Hand-over note: rough boring head, after the visit to the housing machinist

They open cored and drilled holes in pump and gearbox housings before a finishing head takes over. Single-edge tools are too slow. They want a twin-edge rough boring head, and other dealers ask for the same. Plan on 3,000 a year.

What they need:
- One head for finished bores of 70 to 90 mm, leaving 0.5 to 1 mm on the diameter. Everything behind the edges must follow into the bore.
- Cuts of 4 mm a side at 0.25 mm per edge in medium steel, and up to 1,500 rpm in iron.
- 85 mm, within 1 mm, from shank face to cutting edge. Their finishing heads have this length, and the programs share it.
- At most 2.5 kg, for the tool changer.
- CCMT 120408 inserts, which they stock. We sell the head without them.
- Setting by one person with hand keys: both edges to 0.1 mm on diameter at the presetter, and a reading on the head good to 2 mm. The setting must hold in the cut.
- A crash at one edge must not scrap the whole head.
- Coolant comes from the machine's nozzles. Hot chips get everywhere, and people clean with a brush.

It must fit their size 6 modular shanks: socket 36 mm H6 and 42 mm deep, face 64 mm, and an M12 screw with a 30 degree cone 16 mm behind the face. Two slots in the socket's mouth, square to that screw, take a 14 mm cross pin, 43 mm over its ends and 10 mm behind the face. They want to fit the head either way round.

Factory cost: 130 euros at most.

Our works mills, wire-erodes, grinds, broaches, turns, hardens, blackens and laser-marks. Outside we buy forgings, sand and investment castings, sintered and injection-moulded metal parts, plating, springs and standard screws.

**Design reasoning**

**What each edge feels**

A cut 4 mm deep at 0.25 mm feed is 1 mm² of chip. At about 2,000 N/mm² for medium steel, that is 2,000 N on each edge. I add 800 N of feed force and 400 N pushing inward.

Finished bores of 70 to 90 mm mean roughing from 69 to 89.5 mm. I make the range 68 to 92 mm, so each edge travels 12 mm. At 92 mm the middle of the cut lies at a radius of 44 mm, and the torque is 2 × 2,000 N × 0.044 m = 176 N m.

**Two holders on the front face**

The pocket needs its own replaceable piece, because a crash must not scrap the head. One way is a square bar in a cross hole. For a 12.7 mm insert the bar is about 16 mm square, and two side by side take 32 mm of a 64 mm body. They fit, but for a close slide each closed hole must be wire-eroded after hardening. That is 64 mm around by 64 mm long, or about 40 minutes a hole at 100 mm²/min, too much for a head at 130 euros.

I choose two half-disc holders that slide across the open front face. A wheel reaches its seats and groove walls. Both holders are the same piece, one turned by 180 degrees, so the edges stand opposite and their radial forces cancel.

**Guiding without play**

Both holders share one groove, 14 mm wide. Each has a lug that runs between its groove wall and the other holder, with 0.05 mm of play in all. Serrated faces would guide as well, but need two matched profiles to be ground.

On a flat seat the play would remain after clamping. So the seats fall away from the groove like a roof, at 14 degrees. The slope is 0.25, against a friction of about 0.14 for oiled ground steel. A screw's head hardly holds the holder back while it turns, so clamping slides each lug against its wall. At 5 degrees the slope would be 0.09, and the lug would stay where it was.

The cut also pushes the lug toward that wall. At 92 mm the cut acts 14 mm beyond the groove's end, and twists the holder with 2,000 N × 14 mm = 28 N m.

**Clamping**

Two M6 × 20 screws hold each holder. At 10 N m each gives about 9 kN. With friction of 0.14 the sole holds 18 kN × 0.14 = 2.5 kN. The screws' midpoint is 27 mm from the groove's end, so this resists about 68 N m of twist. If a holder does creep, the 0.05 mm gap closes and the two brace each other.

On the same ledge an M8 head, 8 mm high, would stand 1 mm above the holder's face, where the M6 head lies 1 mm below it.

The screws pass through a stepped slot, 6.6 and 11 mm wide. The head's 9.4 mm bearing face meets only about 12.9 mm² of ledge, which gives 9,000 / 12.9 = 700 N/mm². That calls for hardened steel: at about 42 HRC the ledge yields near 1,150 N/mm².

**Setting the diameter**

One pinion could move both holders together, but could not bring two edges to the same diameter. Each holder gets its own M5 screw, reached from the side with a 2.5 mm key. It pushes the holder outward, and a hand pushes it back. A turn moves the holder 0.8 mm, so 0.1 mm on diameter is 22 degrees of key.

The screw pushes on a peg under the lug, in a well in the groove's floor. The worst case is a setter who forces the screw with the clamps tight. The holder then slips at about 18 kN × 0.14 × 2 faces = 5 kN, acting 5 mm below the lug. A 5 mm dowel would see about 2,000 N/mm² in bending and break. A solid peg, 9 by 5 mm, sees about 420 N/mm², so the peg is one piece with the holder. The screw's flat point, 3.5 mm across by ISO 4026, bears on 6 mm² of the peg's flat end, at 830 N/mm².

The well's ends stop the peg 0.5 mm past each end of the range, before the slot reaches the clamp screws. Each scale has fifteen ticks, 1 mm apart, and each division is 2 mm of diameter.

**The pocket and the bore behind it**

The insert's top face lies in the centre plane, with its leading edge square to the axis. The pocket is open toward the front and the bore. Its walls lean by the insert's 7 degrees over the upper 2.5 mm, then drop straight, clear of the insert's bottom edge. The screw's thread sits 0.2 mm toward the inner corner, so the cone pulls the insert home.

Behind the edge the post falls away in two facets. At 68 mm its farthest steel is at a radius of 33.4 mm, 0.6 mm inside the bore.

**The shank end**

The spigot is ground to 35.985 mm. Two cone seats, on opposite sides, let the head go in either way round. The drive pin is pressed in 0.02 mm tight, with its ends 3.5 mm proud. At 176 N m, with no help from face friction, each end carries 176,000 / (2 × 19.25) = 4.6 kN. Over its 154 mm² that is 30 N/mm² in shear.

**Materials and processes at this volume**

All three made pieces are 42CrMo4, hardened. The mass limit allows steel throughout.

- Body: nearly a cylinder, so it is turned from bar, milled, hardened and ground. It needs a centre at each end, a relief at the shoulder, and threads cut before hardening.
- Holder: 6,000 a year. From solid, a block of 62 by 29 by 40 mm weighs about 0.56 kg, for a piece of about 0.2 kg. The cost aim speaks against that, so it is investment cast, with 0.8 mm of stock on its sliding faces. Those are milled, and ground after hardening. An undercut at the lug's root gives the wheel room.
- Drive pin: turned from sawn bar, hardened and ground centreless, with a 30 degree lead-in.

**Bought parts**

Four ISO 4762 M6 × 20 screws, two ISO 4026 M5 × 20 screws with a locking patch, and two M5 × 12 insert screws. At least 4.5 mm of the patch stays in the thread at every setting, so a slack adjusting screw can't walk out.

**Order of assembly**

1. Press the drive pin into the body, equally proud on both sides.
2. Run in the adjusting screws from the sides.
3. Lay both holders on the face, lugs in the groove and pegs in the well.
4. Fit the clamp screws, then the insert screws.

**Check against the brief**

- Bores of 70 to 90 mm: met, with 68 to 92 mm. The steel clears the bore by 0.6 mm at the small end and 0.7 mm at the large end.
- Cut of 4 mm by 0.25 mm: to be tested for chatter and creep. The clamps resist the twist by the sums above. Tipping over the seat's outer edge takes 2,000 N × 34 mm = 68 N m, against 18 kN × 16 mm = 290 N m from the screws.
- 1,500 rpm: met for holding. A holder of 0.2 kg at 20 mm pulls about 100 N, against the 2.5 kN that its sole holds. Balance depends on setting both edges alike.
- 85 mm to the edge: met, 85.0 mm.
- 2.5 kg: met, about 2.0 kg.
- CCMT 120408: met. The pocket has the insert's 12.7 mm circle, 4.76 mm thickness, 80 degree corner and 7 degree relief.
- 0.1 mm setting, held in the cut: to be tested.
- Reading to 2 mm: met, one division. The ticks have no numbers; the long ones stand for 70, 80 and 90 mm.
- Crash at one edge: to be tested. A holder is replaced singly, but a hard crash can also mark the body's groove wall.
- Coolant and chips: to be tested. The head has no passages, and the holders lift off to clean groove, well and slots. The bright steel needs a film of oil.
- Shank fit: to be tested with pin and seats in a stock shank.
- 130 euros: not costed. The cast holder, used twice, and the standard screws serve it.

Weak spots still open:
- The drive pin touches each slot along only 2.5 mm at full diameter. Without face friction the contact pressure is 0.418 × √(4,600 × 210,000 / (2.5 × 7)), about 3,100 N/mm². Steel that yields at 1,150 N/mm² starts to flatten near 1,900. Before release, the taper screw's pull must be shown to give enough face friction, or the pin's ends need flats to bear on the slots, which aren't in the model yet.
- The slot ledges start to yield if the clamp screws are tightened to about 16 N m, which a plain hand key can reach. The holder needs a 10 N m mark, not yet in the model, and the machinist must be asked whether his setters have a torque key.
- The locking patch wears, and the screw is then renewed. How many settings it lasts has to be found by trial.

design.py (build123d, millimetres) builds the pieces and their assembly, and ends with product, the parts list, where each made piece names the folder of its shop programs. Its other words: bodies: what moves as one, the first standing still; joins: how the copies of a body hold; joints: a tree, each at 0 in the pose drawn; after: joints that move first; holds_by: the pair that keeps a setting, or hand, or load; stops: copies that meet at the end of a range; followers: pushed along until they touch; order: each copy with the way it comes from, and how far; show: about six seconds of the product at work; stands: false if it is held, hung or bolted down; mounted: what a wall, door or bench holds; comes_out: pulls right out; spins: how it spins; pushed: stays until it is moved on; part_of: the larger machine; yearly: how many are made in a year; spec: the ratings, loads, sizes and flows of such a product.

FILE: design.py
from math import cos, radians, sin, sqrt, tan

from build123d import *


BORE_MIN, BORE_MAX = 68, 92
TRAVEL = (BORE_MAX - BORE_MIN) / 2
OVERTRAVEL = 0.5  # past each end of the range
TIP_LENGTH = 85

# Body: z runs forward from the shoulder, and the holders slide along x
BODY_D, BODY_CHAMFER = 64, 0.5
RIDGE, ROOF = 58.5, 14  # the two seats fall away from the groove like a roof, and draw each lug to its wall
SCALE_FLAT, SIDE_FLAT, FLAT_END = 29.25, 30, 28.5
GROOVE_W, GROOVE_FLOOR = 14, 51.5
CENTRE_PILOT, CENTRE_D, CENTRE_DEPTH, CENTRE_ANGLE = 3.15, 6.7, 7, 60  # DIN 332-A grinding centres, one at each end
TICK_W, TICK_SHORT, TICK_LONG = 0.3, 3.5, 6.5
TICKS = range(BORE_MIN - 2, BORE_MAX + 3, 2)  # the diameters that the ticks stand for
INDEX_X, INDEX_L, INDEX_DOT = -7, 5, 0.8

# Modular boring coupling, size 6 (LBK6): the shank's taper screw draws the shoulder home, and a cross pin drives
SOCKET_D, SPIGOT_L = 36, 40
SPIGOT_PLAY, SPIGOT_CHAMFER = 0.015, 1  # g5 in the shank's H6 socket
SPIGOT_D = SOCKET_D - SPIGOT_PLAY
RING_AT, RING_W, RING_DEPTH = 31, 2, 1
NECK_W, NECK_DEPTH = 2.5, 0.5  # grinding relief at the shoulder
SEAT_AT, SEAT_D, SEAT_TAPER, SEAT_PILOT, SEAT_DEPTH = 16, 12, 30, 9, 8  # for the M12 taper screw, with the head either way round
PIN_AT, PIN_D, PIN_L = 10, 14, 43  # its ends lie in the two slots of the shank's mouth
PIN_TIGHT, PIN_LEAD, PIN_LEAD_ANGLE = 0.02, 1, 30  # pressed in

# Clamp screws, ISO 4762 M6, class 12.9, tightened to 10 N m: 9 kN each, and 700 N/mm2 on the slot's ledges
CLAMP_D, CLAMP_L, CLAMP_PITCH = 6, 20, 1
CLAMP_XS, CLAMP_Y = (-3.5, 9), 12.5
CLAMP_TAPPED, CLAMP_DRILLED = 17, 20  # depths under the ridge
CLAMP_MOUTH_D, CLAMP_MOUTH = 6.5, 4.5  # a counterbore keeps the first thread under the seat

# Adjusting screws, ISO 4026 M5, and the pegs under the lugs that they push
ADJUST_D, ADJUST_PITCH = 5, 0.8
ADJUST_Y, ADJUST_Z = 3.5, 47.5
ADJUST_L = 20
ADJUST_MOUTH_D, ADJUST_MOUTH = 5.2, 9  # the outer part of the hole is drilled clear
PEG_L, PEG_W, PEG_H, PEG_R, PEG_FILLET = 9, 5, 8, 1.6, 0.5  # cast on; its flat end bears the 5 kN at which a clamped holder slips
PEG_FACE = -7.5  # where the screw's point meets the peg at the smallest bore
PEG_X = PEG_FACE + PEG_L / 2
WELL_PLAY, WELL_FLOOR = 0.5, 43.5  # the well in the groove's floor, whose ends stop the pegs
WELL_NEAR, WELL_FAR = OVERTRAVEL - PEG_FACE, PEG_FACE + PEG_L + TRAVEL + OVERTRAVEL
WELL_TRACK, WELL_R = PEG_W + 2 * WELL_PLAY, PEG_R + WELL_PLAY
WELL_W = 2 * ADJUST_Y + WELL_TRACK

# Holder, at the smallest bore: its origin is the body's ridge, its post stands at +x, and it lies on the -y side
HOLDER_GAP = 0.05  # the guide's whole play: it lies between the holders once the lugs are drawn to their walls
LUG_BOTTOM, LEDGE, FACE, POST_TOP = -6, 5.5, 12.5, 25.5
HEEL_X, HEEL_R, HEEL_CENTRE, HEEL_FILLET = -28.5, 33, 1.5, 1.2
NOSE, FLANK, BACK = (33, -5), (29, -13), (14.5, -SCALE_FLAT)  # the two facets that clear the bore behind the edge
END_X, END_RISE, END_BLEND = 30, 8.5, 20
POST_X, RIB_X, RIB_W = 18, 2, 6.8
POST_FILLET, EDGE_FILLET, CORNER_FILLET = 2, 0.8, 0.6
HOLDER_CHAMFER = 0.4  # on the sole's rim, and as the lug's lead-in
SLOT_XS, SLOT_W, COUNTER_W = (-18.5, 12.2), 6.6, 11
UNDERCUT_W, UNDERCUT_DEPTH = 1.5, 1.3  # round-bottomed, along the middle of the corner between sole and lug
CAST_STOCK = 0.8

# Pocket for an ISO 1832 CCMT 120408 insert, its leading edge square to the axis
INSERT_IC, INSERT_T, INSERT_CORNER, INSERT_RELIEF, INSERT_NOSE = 12.7, 4.76, 80, 7, 0.8
INSERT_X = BORE_MIN / 2 - INSERT_NOSE - (INSERT_IC / 2 - INSERT_NOSE) / tan(radians(INSERT_CORNER / 2))
INSERT_Z = TIP_LENGTH - RIDGE - INSERT_IC / 2
CORNER_D, CORNER_AT = 5, 7.6  # relief at the pocket's inner corner, and its distance from the insert's centre
WALL_LAND = 2.5  # the walls bear over this depth; below it they drop square, clear of the insert's bottom edge
SCREW_MOUTH_D = 5.5  # a countersink keeps the first thread under the floor
SCREW_PULL = 0.2  # the thread lies toward that corner, so that the cone draws the insert home
SCREW_D, SCREW_L, SCREW_PITCH, SCREW_HEAD = 5, 12, 0.8, 7
SCREW_PROUD = 2  # the head is sold without inserts, its screws run loosely into the empty pockets

SIDES = (0, 180)
SLOPE = tan(radians(ROOF))
LUG_W = GROOVE_W / 2
SOLE = Plane(origin=(0, 0, 0), x_dir=(1, 0, 0), z_dir=(0, -sin(radians(ROOF)), cos(radians(ROOF))))
UNDERCUT_TILT = (90 - ROOF) / 2
LUG_ROOT = (-LUG_W, -LUG_W * SLOPE)
SEAT_CONE = (SEAT_D - SEAT_PILOT) / 2 / tan(radians(SEAT_TAPER / 2))
FLAT_FRONT = RIDGE - SCALE_FLAT * SLOPE
FAR = 100


def toward_corner(distance):
    """The place (x, z) that lies so far from the insert's centre toward the pocket's inner corner."""
    half = radians(INSERT_CORNER / 2)
    return INSERT_X - distance * cos(half), INSERT_Z - distance * sin(half)


SCREW_X, SCREW_Z = toward_corner(SCREW_PULL)


def tick_marks():
    """Place and length of each tick on the -y flat: 1 mm of travel is 2 mm of diameter."""
    return [(INDEX_X + (d - BORE_MIN) / 2, TICK_SHORT if d % 10 else TICK_LONG) for d in TICKS]


def engraved_line(length):
    """A 90 degree vee in the -y flat, along z from 0."""
    with BuildPart() as line:
        with BuildSketch(), Locations((0, -SCALE_FLAT)):
            RegularPolygon(TICK_W / 2, 4)
        extrude(amount=length)
    return line.part


def make_body():
    r, spigot = BODY_D / 2, SPIGOT_D / 2
    with BuildPart() as body:
        with BuildSketch(Plane.XZ) as section:
            Rectangle(r, RIDGE, align=Align.MIN)
            Rectangle(spigot, SPIGOT_L, align=(Align.MIN, Align.MAX))
            chamfer(section.vertices().group_by(Axis.X)[-1].sort_by(Axis.Y)[0], BODY_CHAMFER)
            chamfer(section.vertices().group_by(Axis.Y)[0].sort_by(Axis.X)[-1], SPIGOT_CHAMFER)
            for at, width, depth in (0, NECK_W, NECK_DEPTH), (RING_AT, RING_W, RING_DEPTH):
                with Locations((spigot, -at)):
                    Rectangle(depth, width, align=Align.MAX, mode=Mode.SUBTRACT)
        revolve(axis=Axis.Z)

        # Seats and guide groove
        with BuildSketch(Plane.YZ):
            Polygon((0, RIDGE), (r, RIDGE - r * SLOPE), (r, RIDGE), align=None)
            mirror(about=Plane.YZ)
            with Locations((0, GROOVE_FLOOR)):
                Rectangle(GROOVE_W, RIDGE - GROOVE_FLOOR, align=(Align.CENTER, Align.MIN))
        extrude(amount=r, both=True, mode=Mode.SUBTRACT)

        # Four flats, which run out at 45 degrees; the far two mirror the near two
        for plane, flat in (Plane.YZ, SCALE_FLAT), (Plane.XZ, SIDE_FLAT):
            with BuildSketch(plane):
                Polygon((flat, RIDGE), (flat, FLAT_END), (r + 1, FLAT_END - (r + 1 - flat)), (r + 1, RIDGE), align=None)
                mirror(about=Plane.YZ)
            extrude(amount=r, both=True, mode=Mode.SUBTRACT)
        seats = body.faces().filter_by(GeomType.PLANE).filter_by(lambda f: abs(f.normal_at().Z - SOLE.z_dir.Z) < 1e-6)
        chamfer(seats.edges(), BODY_CHAMFER)  # on the groove's lips too

        # Well, with a track for each peg
        with BuildSketch(Plane.XY.offset(WELL_FLOOR)):
            RectangleRounded(2 * WELL_NEAR, WELL_W, WELL_R)
            with Locations(*[Rot(Z=side) for side in SIDES]), Locations(((WELL_FAR - WELL_NEAR) / 2, -ADJUST_Y)):
                RectangleRounded(WELL_NEAR + WELL_FAR, WELL_TRACK, WELL_R)
        extrude(amount=GROOVE_FLOOR - WELL_FLOOR, mode=Mode.SUBTRACT)

        # Centres in the well's floor and the spigot's end, and the bore for the drive pin
        with Locations((0, 0, WELL_FLOOR), Location((0, 0, -SPIGOT_L), (180, 0, 0))):
            CounterSinkHole(CENTRE_PILOT / 2, CENTRE_D / 2, CENTRE_DEPTH, CENTRE_ANGLE)
        with Locations(Plane.YZ), Locations((0, -PIN_AT)):
            Hole(PIN_D / 2)

        # For each holder: two clamp threads, an adjusting thread and a scale; and a coupling seat on each side
        with Locations(*[Rot(Z=side) for side in SIDES]):
            with Locations(*[(x, -CLAMP_Y, RIDGE) for x in CLAMP_XS]):
                CounterBoreHole((CLAMP_D - CLAMP_PITCH) / 2, CLAMP_D / 2, CLAMP_TAPPED, CLAMP_DRILLED)
                Hole(CLAMP_MOUTH_D / 2, CLAMP_MOUTH)
            with Locations(Location((-SIDE_FLAT, -ADJUST_Y, ADJUST_Z), (0, -90, 0))):
                CounterBoreHole(ADJUST_D / 2, ADJUST_MOUTH_D / 2, ADJUST_MOUTH, SIDE_FLAT - WELL_NEAR + WELL_R)
            with Locations(Location((0, -spigot, -SEAT_AT), (90, 0, 0))):
                Hole(SEAT_PILOT / 2, SEAT_DEPTH)
                Cone(SEAT_PILOT / 2, SEAT_D / 2, SEAT_CONE, align=(Align.CENTER, Align.CENTER, Align.MAX), mode=Mode.SUBTRACT)
            for x, length in tick_marks():
                with Locations((x, 0, FLAT_FRONT - length)):
                    add(engraved_line(length), mode=Mode.SUBTRACT)
    return body.part


def make_drive_pin():
    with BuildPart() as pin:
        Cylinder((PIN_D + PIN_TIGHT) / 2, PIN_L)
        side = pin.faces().filter_by(GeomType.CYLINDER)[0]
        chamfer(pin.edges().filter_by(GeomType.CIRCLE), PIN_LEAD, angle=PIN_LEAD_ANGLE, reference=side)
    return pin.part


def with_peg(holder, stock, root):
    """That holder with the driver peg under its lug."""
    with BuildPart() as pegged:
        add(holder)
        with BuildSketch(Plane.XY.offset(LUG_BOTTOM - stock)), Locations((PEG_X, -ADJUST_Y)):
            RectangleRounded(PEG_L + 2 * stock, PEG_W + 2 * stock, PEG_R + stock)
        extrude(amount=-PEG_H)
        fillet(pegged.edges(Select.LAST).group_by(Axis.Z)[-1], root)
    return pegged.part


def holder_casting():
    """The holder as cast, with stock on its inner face, flat, end, underside and peg."""
    s = CAST_STOCK
    back, nose = [Vector(end) + (Vector(end) - Vector(FLANK)).normalized() * 1.5 * s for end in (BACK, NOSE)]
    flat = back.Y
    bottom = flat * SLOPE - s
    heel_y = -sqrt(HEEL_R**2 - (HEEL_CENTRE - HEEL_X) ** 2)
    heel_end = (HEEL_CENTRE - sqrt(HEEL_R**2 - flat**2), flat)
    with BuildPart() as casting:
        with BuildSketch(Plane.XY.offset(bottom)):
            with BuildLine():
                Polyline(heel_end, back, FLANK, nose, (nose.X, s), (HEEL_X, s), (HEEL_X, heel_y))
                RadiusArc((HEEL_X, heel_y), heel_end, -HEEL_R)
            make_face()
        extrude(amount=POST_TOP - bottom)

        # The face beside the post, and the rib that slopes up to the post
        with BuildPart(mode=Mode.SUBTRACT) as step:
            with Locations((POST_X, -RIB_W, FACE)):
                Box(FAR, FAR, POST_TOP, align=(Align.MAX, Align.MAX, Align.MIN))
            fillet(step.edges().filter_by(Axis.Z).group_by(Axis.X)[-1].sort_by(Axis.Y)[-1], POST_FILLET)
            fillet(step.edges().group_by(Axis.Z)[0], EDGE_FILLET)
        with BuildSketch(Plane.XZ) as rib:
            Polygon((-FAR, FACE), (RIB_X, FACE), (POST_X - EDGE_FILLET, POST_TOP), (-FAR, POST_TOP), align=None)
            fillet(rib.vertices().group_by(Axis.Y)[0].sort_by(Axis.X)[-1], POST_FILLET)
        extrude(amount=FAR, both=True, mode=Mode.SUBTRACT)
        fillet(casting.edges().filter_by(Axis.Z).filter_by_position(Axis.X, POST_X - 0.1, POST_X + 0.1).sort_by(Axis.Y)[0], CORNER_FILLET)

        # Rounded edges of the heel, the post and the rib
        face, top = casting.faces().filter_by(Plane.XY).sort_by(Axis.Z)[1:]
        fillet(face.edges().sort_by(Axis.X)[:2], HEEL_FILLET)
        slope = casting.faces().filter_by(GeomType.PLANE).filter_by(lambda f: f.normal_at().X < 0 < f.normal_at().Z).sort_by(SortBy.AREA)[-1]
        fillet((top.edges() + slope.edges()).filter_by(lambda e: e.center().X < POST_X + 0.1 and e.center().Y < 0.1 - RIB_W), CORNER_FILLET)

        # Underside
        with BuildSketch(Plane.YZ) as under:
            root = -LUG_W - s
            Polygon((flat, bottom), (s, bottom), (s, LUG_BOTTOM - s), (root, LUG_BOTTOM - s), (root, root * SLOPE - s), align=None)
            fillet(under.vertices().sort_by(Axis.Y)[-1], EDGE_FILLET)
        extrude(amount=FAR, both=True, mode=Mode.SUBTRACT)
    return with_peg(casting.part, s, EDGE_FILLET)


def make_holder():
    lean = tan(radians(90 - INSERT_CORNER))
    with BuildPart() as holder:
        add(holder_casting())

        # Inner face, lug, sole and index flat; then the end, which follows the insert's side
        with BuildSketch(Plane.YZ):
            inner = -HOLDER_GAP / 2
            Polygon((inner, LUG_BOTTOM), (inner, FAR), (-SCALE_FLAT, FAR), (-SCALE_FLAT, -SCALE_FLAT * SLOPE), LUG_ROOT, (-LUG_W, LUG_BOTTOM), align=None)
        extrude(amount=FAR, both=True, mode=Mode.INTERSECT)
        with BuildSketch(Plane.XZ) as end:
            Polygon((END_X, -FAR), (FAR, -FAR), (END_X + FAR * lean, END_RISE + FAR), (END_X, END_RISE), align=None)
            fillet(end.vertices().sort_by(Axis.Y)[2], END_BLEND)
        extrude(amount=FAR, both=True, mode=Mode.SUBTRACT)

        # The lug's lead-in, the sole's acute edges, and the grinding undercut between the two
        lug = holder.faces().filter_by(Plane.XY).sort_by(Axis.Z)[0]
        sole = holder.faces().filter_by(SOLE)[0]
        chamfer(lug.edges().filter_by(Axis.X) + sole.edges().sort_by(Axis.Y)[:4], HOLDER_CHAMFER)
        with BuildSketch(Plane.YZ), Locations(Location(LUG_ROOT, 90 - UNDERCUT_TILT)), Locations((UNDERCUT_DEPTH, 0)):
            SlotOverall(3 * UNDERCUT_W, UNDERCUT_W, align=(Align.MAX, Align.CENTER))
        extrude(amount=FAR, both=True, mode=Mode.SUBTRACT)

        # Stepped slot for the clamp screws
        for width, floor in (COUNTER_W, LEDGE), (SLOT_W, -FACE):
            with BuildSketch(Plane.XY.offset(floor)), Locations((sum(SLOT_XS) / 2, -CLAMP_Y)):
                SlotCenterToCenter(SLOT_XS[1] - SLOT_XS[0], width)
            extrude(amount=FAR, mode=Mode.SUBTRACT)

        # Insert pocket, with its corner relief and its M5 thread
        with BuildSketch(Plane.XZ):
            x, z = toward_corner(INSERT_IC / 2 / sin(radians(INSERT_CORNER / 2)))
            side = 2 * INSERT_IC
            Polygon((x, z), (x + side, z), (x + side + side * lean, z + side), (x + side * lean, z + side), align=None)
        lands = extrude(amount=WALL_LAND, taper=INSERT_RELIEF, mode=Mode.SUBTRACT)
        extrude(lands.faces().sort_by(Axis.Y)[0], INSERT_T - WALL_LAND, dir=(0, -1, 0), mode=Mode.SUBTRACT)
        with BuildSketch(Plane.XZ), Locations(toward_corner(CORNER_AT)):
            Circle(CORNER_D / 2)
        extrude(amount=INSERT_T, mode=Mode.SUBTRACT)
        with Locations(Location((SCREW_X, -INSERT_T, SCREW_Z), (-90, 0, 0))):
            CounterSinkHole(SCREW_D / 2, SCREW_MOUTH_D / 2, SCALE_FLAT, 90)

        # Index line, with a dot at its end
        with Locations((INDEX_X, 0, FLAT_FRONT - RIDGE)):
            add(engraved_line(INDEX_L), mode=Mode.SUBTRACT)
            with Locations(Location((0, -SCALE_FLAT, INDEX_L), (-90, 0, 0))):
                Cone(INDEX_DOT / 2, 0, INDEX_DOT / 2, align=(Align.CENTER, Align.CENTER, Align.MIN), mode=Mode.SUBTRACT)
    return with_peg(holder.part, 0, PEG_FILLET)


def make_clamp_screw():
    head_d, head_h, key, key_depth, edge = 10, 6, 5, 3.3, 0.6
    with BuildPart() as screw:
        Cylinder(head_d / 2, head_h, align=(Align.CENTER, Align.CENTER, Align.MIN))
        Cylinder(CLAMP_D / 2, CLAMP_L, align=(Align.CENTER, Align.CENTER, Align.MAX))
        rims = screw.edges().filter_by(GeomType.CIRCLE).sort_by(Axis.Z)
        chamfer([rims[0], rims[-1]], edge)
        with BuildSketch(Plane.XY.offset(head_h)):
            RegularPolygon(key / 2, 6, major_radius=False, rotation=30)
        extrude(amount=-key_depth, mode=Mode.SUBTRACT)
        with Locations((0, 0, head_h)):
            CounterSinkHole(key / 4, CLAMP_D / 2, key_depth, 120)
    return screw.part


def make_adjusting_screw():
    key, key_depth, edge = 2.5, 3, 0.6
    with BuildPart() as screw:
        Cylinder(ADJUST_D / 2, ADJUST_L, align=(Align.CENTER, Align.CENTER, Align.MAX))
        chamfer(screw.edges().filter_by(GeomType.CIRCLE).sort_by(Axis.Z)[0], edge)
        with BuildSketch():
            RegularPolygon(key / 2, 6, major_radius=False)
        extrude(amount=-key_depth, mode=Mode.SUBTRACT)
    return screw.part


def make_insert_screw():
    """A 60 degree countersunk screw with a T20 recess; its origin is the top of the head."""
    r, head, crown, rim, neck, edge = SCREW_D / 2, SCREW_HEAD / 2, 0.4, 0.9, 2.1, 0.5
    cone_end = rim + (head - neck) / tan(radians(30))
    drive_d, lobe_d, drive_depth = 3.9, 1.3, 2
    with BuildPart() as screw:
        with BuildSketch(Plane.XZ):
            Polygon((0, 0), (0, -SCREW_L), (r - edge, -SCREW_L), (r, edge - SCREW_L), (r, -cone_end - 2 * edge), (neck, -cone_end - edge), (neck, -cone_end), (head, -rim), (head, -crown), (r, 0), align=None)
        revolve(axis=Axis.Z)
        with BuildSketch():
            Circle(drive_d / 2)
            with PolarLocations(drive_d / 2 + 0.1, 6):
                Circle(lobe_d / 2, mode=Mode.SUBTRACT)
        extrude(amount=-drive_depth, mode=Mode.SUBTRACT)
    return screw.part


HEAD = Location((0, 0, BODY_D / 2), (90, 0, 0))
HALVES = [HEAD * Rot(Z=side) for side in SIDES]
HOLDERS = [half * Pos(Z=RIDGE) for half in HALVES]
DRIVE_PIN = HEAD * Location((0, 0, -PIN_AT), (0, 90, 0))
CLAMPS = [holder * Pos(x, -CLAMP_Y, LEDGE) for holder in HOLDERS for x in CLAMP_XS]
ADJUSTERS = [half * Location((PEG_FACE - ADJUST_L, -ADJUST_Y, ADJUST_Z), (0, -90, 0)) for half in HALVES]
INSERT_SCREWS = [holder * Location((SCREW_X, SCREW_PROUD, SCREW_Z), (-90, 0, 0)) for holder in HOLDERS]
FRONT, OUTWARD = [0, -1, 0], {1: [1, 0, 0], 2: [-1, 0, 0]}
ENDS = [-OVERTRAVEL, TRAVEL + OVERTRAVEL]
SLACKEN, CLAMP_OUT = 90, 12 * 360  # degrees of a clamp screw that free its holder, and that take it out
ADJUST_OUT = SIDE_FLAT + PEG_FACE  # travel that takes an adjusting screw out of the body


def turn_for(travel):
    """Degrees of an adjusting screw that move its holder so far."""
    return travel / ADJUST_PITCH * 360


def slack(n):
    """Both clamp screws of that holder, backed off."""
    return {f"clamp {2 * n - 1}": SLACKEN, f"clamp {2 * n}": SLACKEN}


if __name__ == "__main__":
    body, drive_pin, holder = make_body(), make_drive_pin(), make_holder()
    clamp_screw, adjusting_screw, insert_screw = make_clamp_screw(), make_adjusting_screw(), make_insert_screw()
    assembly = Compound(children=[
        HEAD * body,  # Body-1
        DRIVE_PIN * drive_pin,  # Drive pin-1
        *[place * holder for place in HOLDERS],  # Holder
        *[place * clamp_screw for place in CLAMPS],  # Clamp screw
        *[place * adjusting_screw for place in ADJUSTERS],  # Adjusting screw
        *[place * insert_screw for place in INSERT_SCREWS],  # Insert screw
    ])

product = {
    "name": "Twin-edge rough boring head, 68 to 92 mm",
    "yearly": 3000,
    "pieces": {
        "Body": {"folder": "body", "material": "alloy steel 42CrMo4", "finish": "ground steel"},
        "Drive pin": {"folder": "drive_pin", "material": "alloy steel 42CrMo4", "finish": "ground steel"},
        "Holder": {"folder": "holder", "material": "alloy steel 42CrMo4", "finish": "blackened steel"},  # its ground faces are bright
        "Clamp screw": {"bought": f"ISO4762 M{CLAMP_D}x{CLAMP_L}", "finish": "blackened steel"},
        # Its patch lies 3 to 11 from the socket end, in the thread at every setting, so that it can't walk out when slack
        "Adjusting screw": {"bought": f"ISO4026 M{ADJUST_D}x{ADJUST_L} with DIN 267-28 locking patch", "finish": "blackened steel"},
        "Insert screw": {"bought": f"insert screw M{SCREW_D}x{SCREW_L} T20, 60 degree head", "material": "alloy steel 42CrMo4", "finish": "steel", "grams": 2,
                         "threads": [{"male": True, "d": SCREW_D, "pitch": SCREW_PITCH, "from": [0, 0, -4.3], "to": [0, 0, -SCREW_L]}]},
    },
    "part_of": "machining centre",  # a tool for one: a separate taper shank holds the spigot
    "stands": False,
    "mounted": ["Body-1"],
    "bodies": {
        "head": ["Body-1", "Drive pin-1"],
        **{f"holder {n}": [f"Holder-{n}", f"Insert screw-{n}"] for n in (1, 2)},
        **{f"adjuster {n}": [f"Adjusting screw-{n}"] for n in (1, 2)},
        **{f"clamp {n}": [f"Clamp screw-{n}"] for n in (1, 2, 3, 4)},
    },
    "joins": [["Drive pin-1", "Body-1", "press"]],
    "joints": [
        *[{"name": f"clamp {n}", "type": "screw", "on": "head", "moves": f"clamp {n}", "at": place.position, "axis": FRONT, "pitch": CLAMP_PITCH, "range": [0, CLAMP_OUT], "comes_out": True}
          for n, place in enumerate(CLAMPS, 1)],
        *[{"name": f"adjust {n}", "type": "screw", "on": "head", "moves": f"adjuster {n}", "at": ADJUSTERS[n - 1].position, "axis": way, "pitch": ADJUST_PITCH, "range": [-turn_for(ADJUST_OUT), turn_for(ENDS[1])], "comes_out": True, "after": slack(n)}
          for n, way in OUTWARD.items()],
        *[{"name": f"slide {n}", "type": "slide", "on": "head", "moves": f"holder {n}", "at": HOLDERS[n - 1].position, "axis": way, "range": ENDS, "after": slack(n), "holds_by": [f"Clamp screw-{2 * n}", f"Holder-{n}"]}
          for n, way in OUTWARD.items()],
    ],
    # The screw only pushes outward; a hand pushes the holder back
    "followers": [{"joint": f"slide {n}", "between": [f"Holder-{n}", f"Adjusting screw-{n}"], "pushed": True} for n in (1, 2)],
    "stops": [{"joint": f"slide {n}", "at": end, "between": [f"Holder-{n}", "Body-1"]} for n in (1, 2) for end in ENDS],
    "spins": {"axis": FRONT, "at": HEAD.position},  # it doesn't spin freely: the machine's spindle turns it
    "order": [
        {"put": ["Body-1"]},
        {"put": ["Drive pin-1"], "from": OUTWARD[1], "travel": 45},
        *[{"put": [f"Adjusting screw-{n}"], "from": [-way[0], 0, 0], "travel": 30} for n, way in OUTWARD.items()],
        *[{"put": [f"Holder-{n}"], "from": FRONT, "travel": 50} for n in (1, 2)],
        {"put": [f"Clamp screw-{n}" for n in (1, 2, 3, 4)], "from": FRONT, "travel": 45},
        *[{"put": [f"Insert screw-{n}"], "from": [0, 0, way[0]], "travel": 45} for n, way in OUTWARD.items()],
    ],
    "show": [
        {"move": {f"clamp {n}": SLACKEN for n in (1, 2, 3, 4)}, "seconds": 1},
        {"move": {f"adjust {n}": turn_for(TRAVEL) for n in (1, 2)}, "seconds": 2.5},
        {"move": {f"clamp {n}": 0 for n in (1, 2, 3, 4)}, "seconds": 1},
        {"move": {"spin": 720}, "seconds": 2, "steady": True},
    ],
    "spec": {
        "size": [None, SPIGOT_L + RIDGE + POST_TOP, BODY_D],
        "grams": 2000,
        # The hand turns a 2.5 mm hexagon key, which is not drawn; 200 N on the holder takes about 150 N mm, and the patch 300 more
        "work": [{"drive": f"adjust {n}", "by": "hand", "out": f"slide {n}", "travel": TRAVEL, "newtons": 200} for n in (1, 2)],
        # The cut, which reaches each pocket through an insert that is not drawn
        "loads": [{"on": f"Holder-{n}", "newtons": 2200, "way": [-0.2 * way[0], 0.4, -way[0]], "at": (HOLDERS[n - 1] * Pos(INSERT_X + 4, -INSERT_T, INSERT_Z + 3)).position}
                  for n, way in OUTWARD.items()],
        "mates": [["Holder-1", "CCMT 12 pocket"], ["Holder-2", "CCMT 12 pocket"], ["Body-1", "LBK6 spigot"]],
    },
}
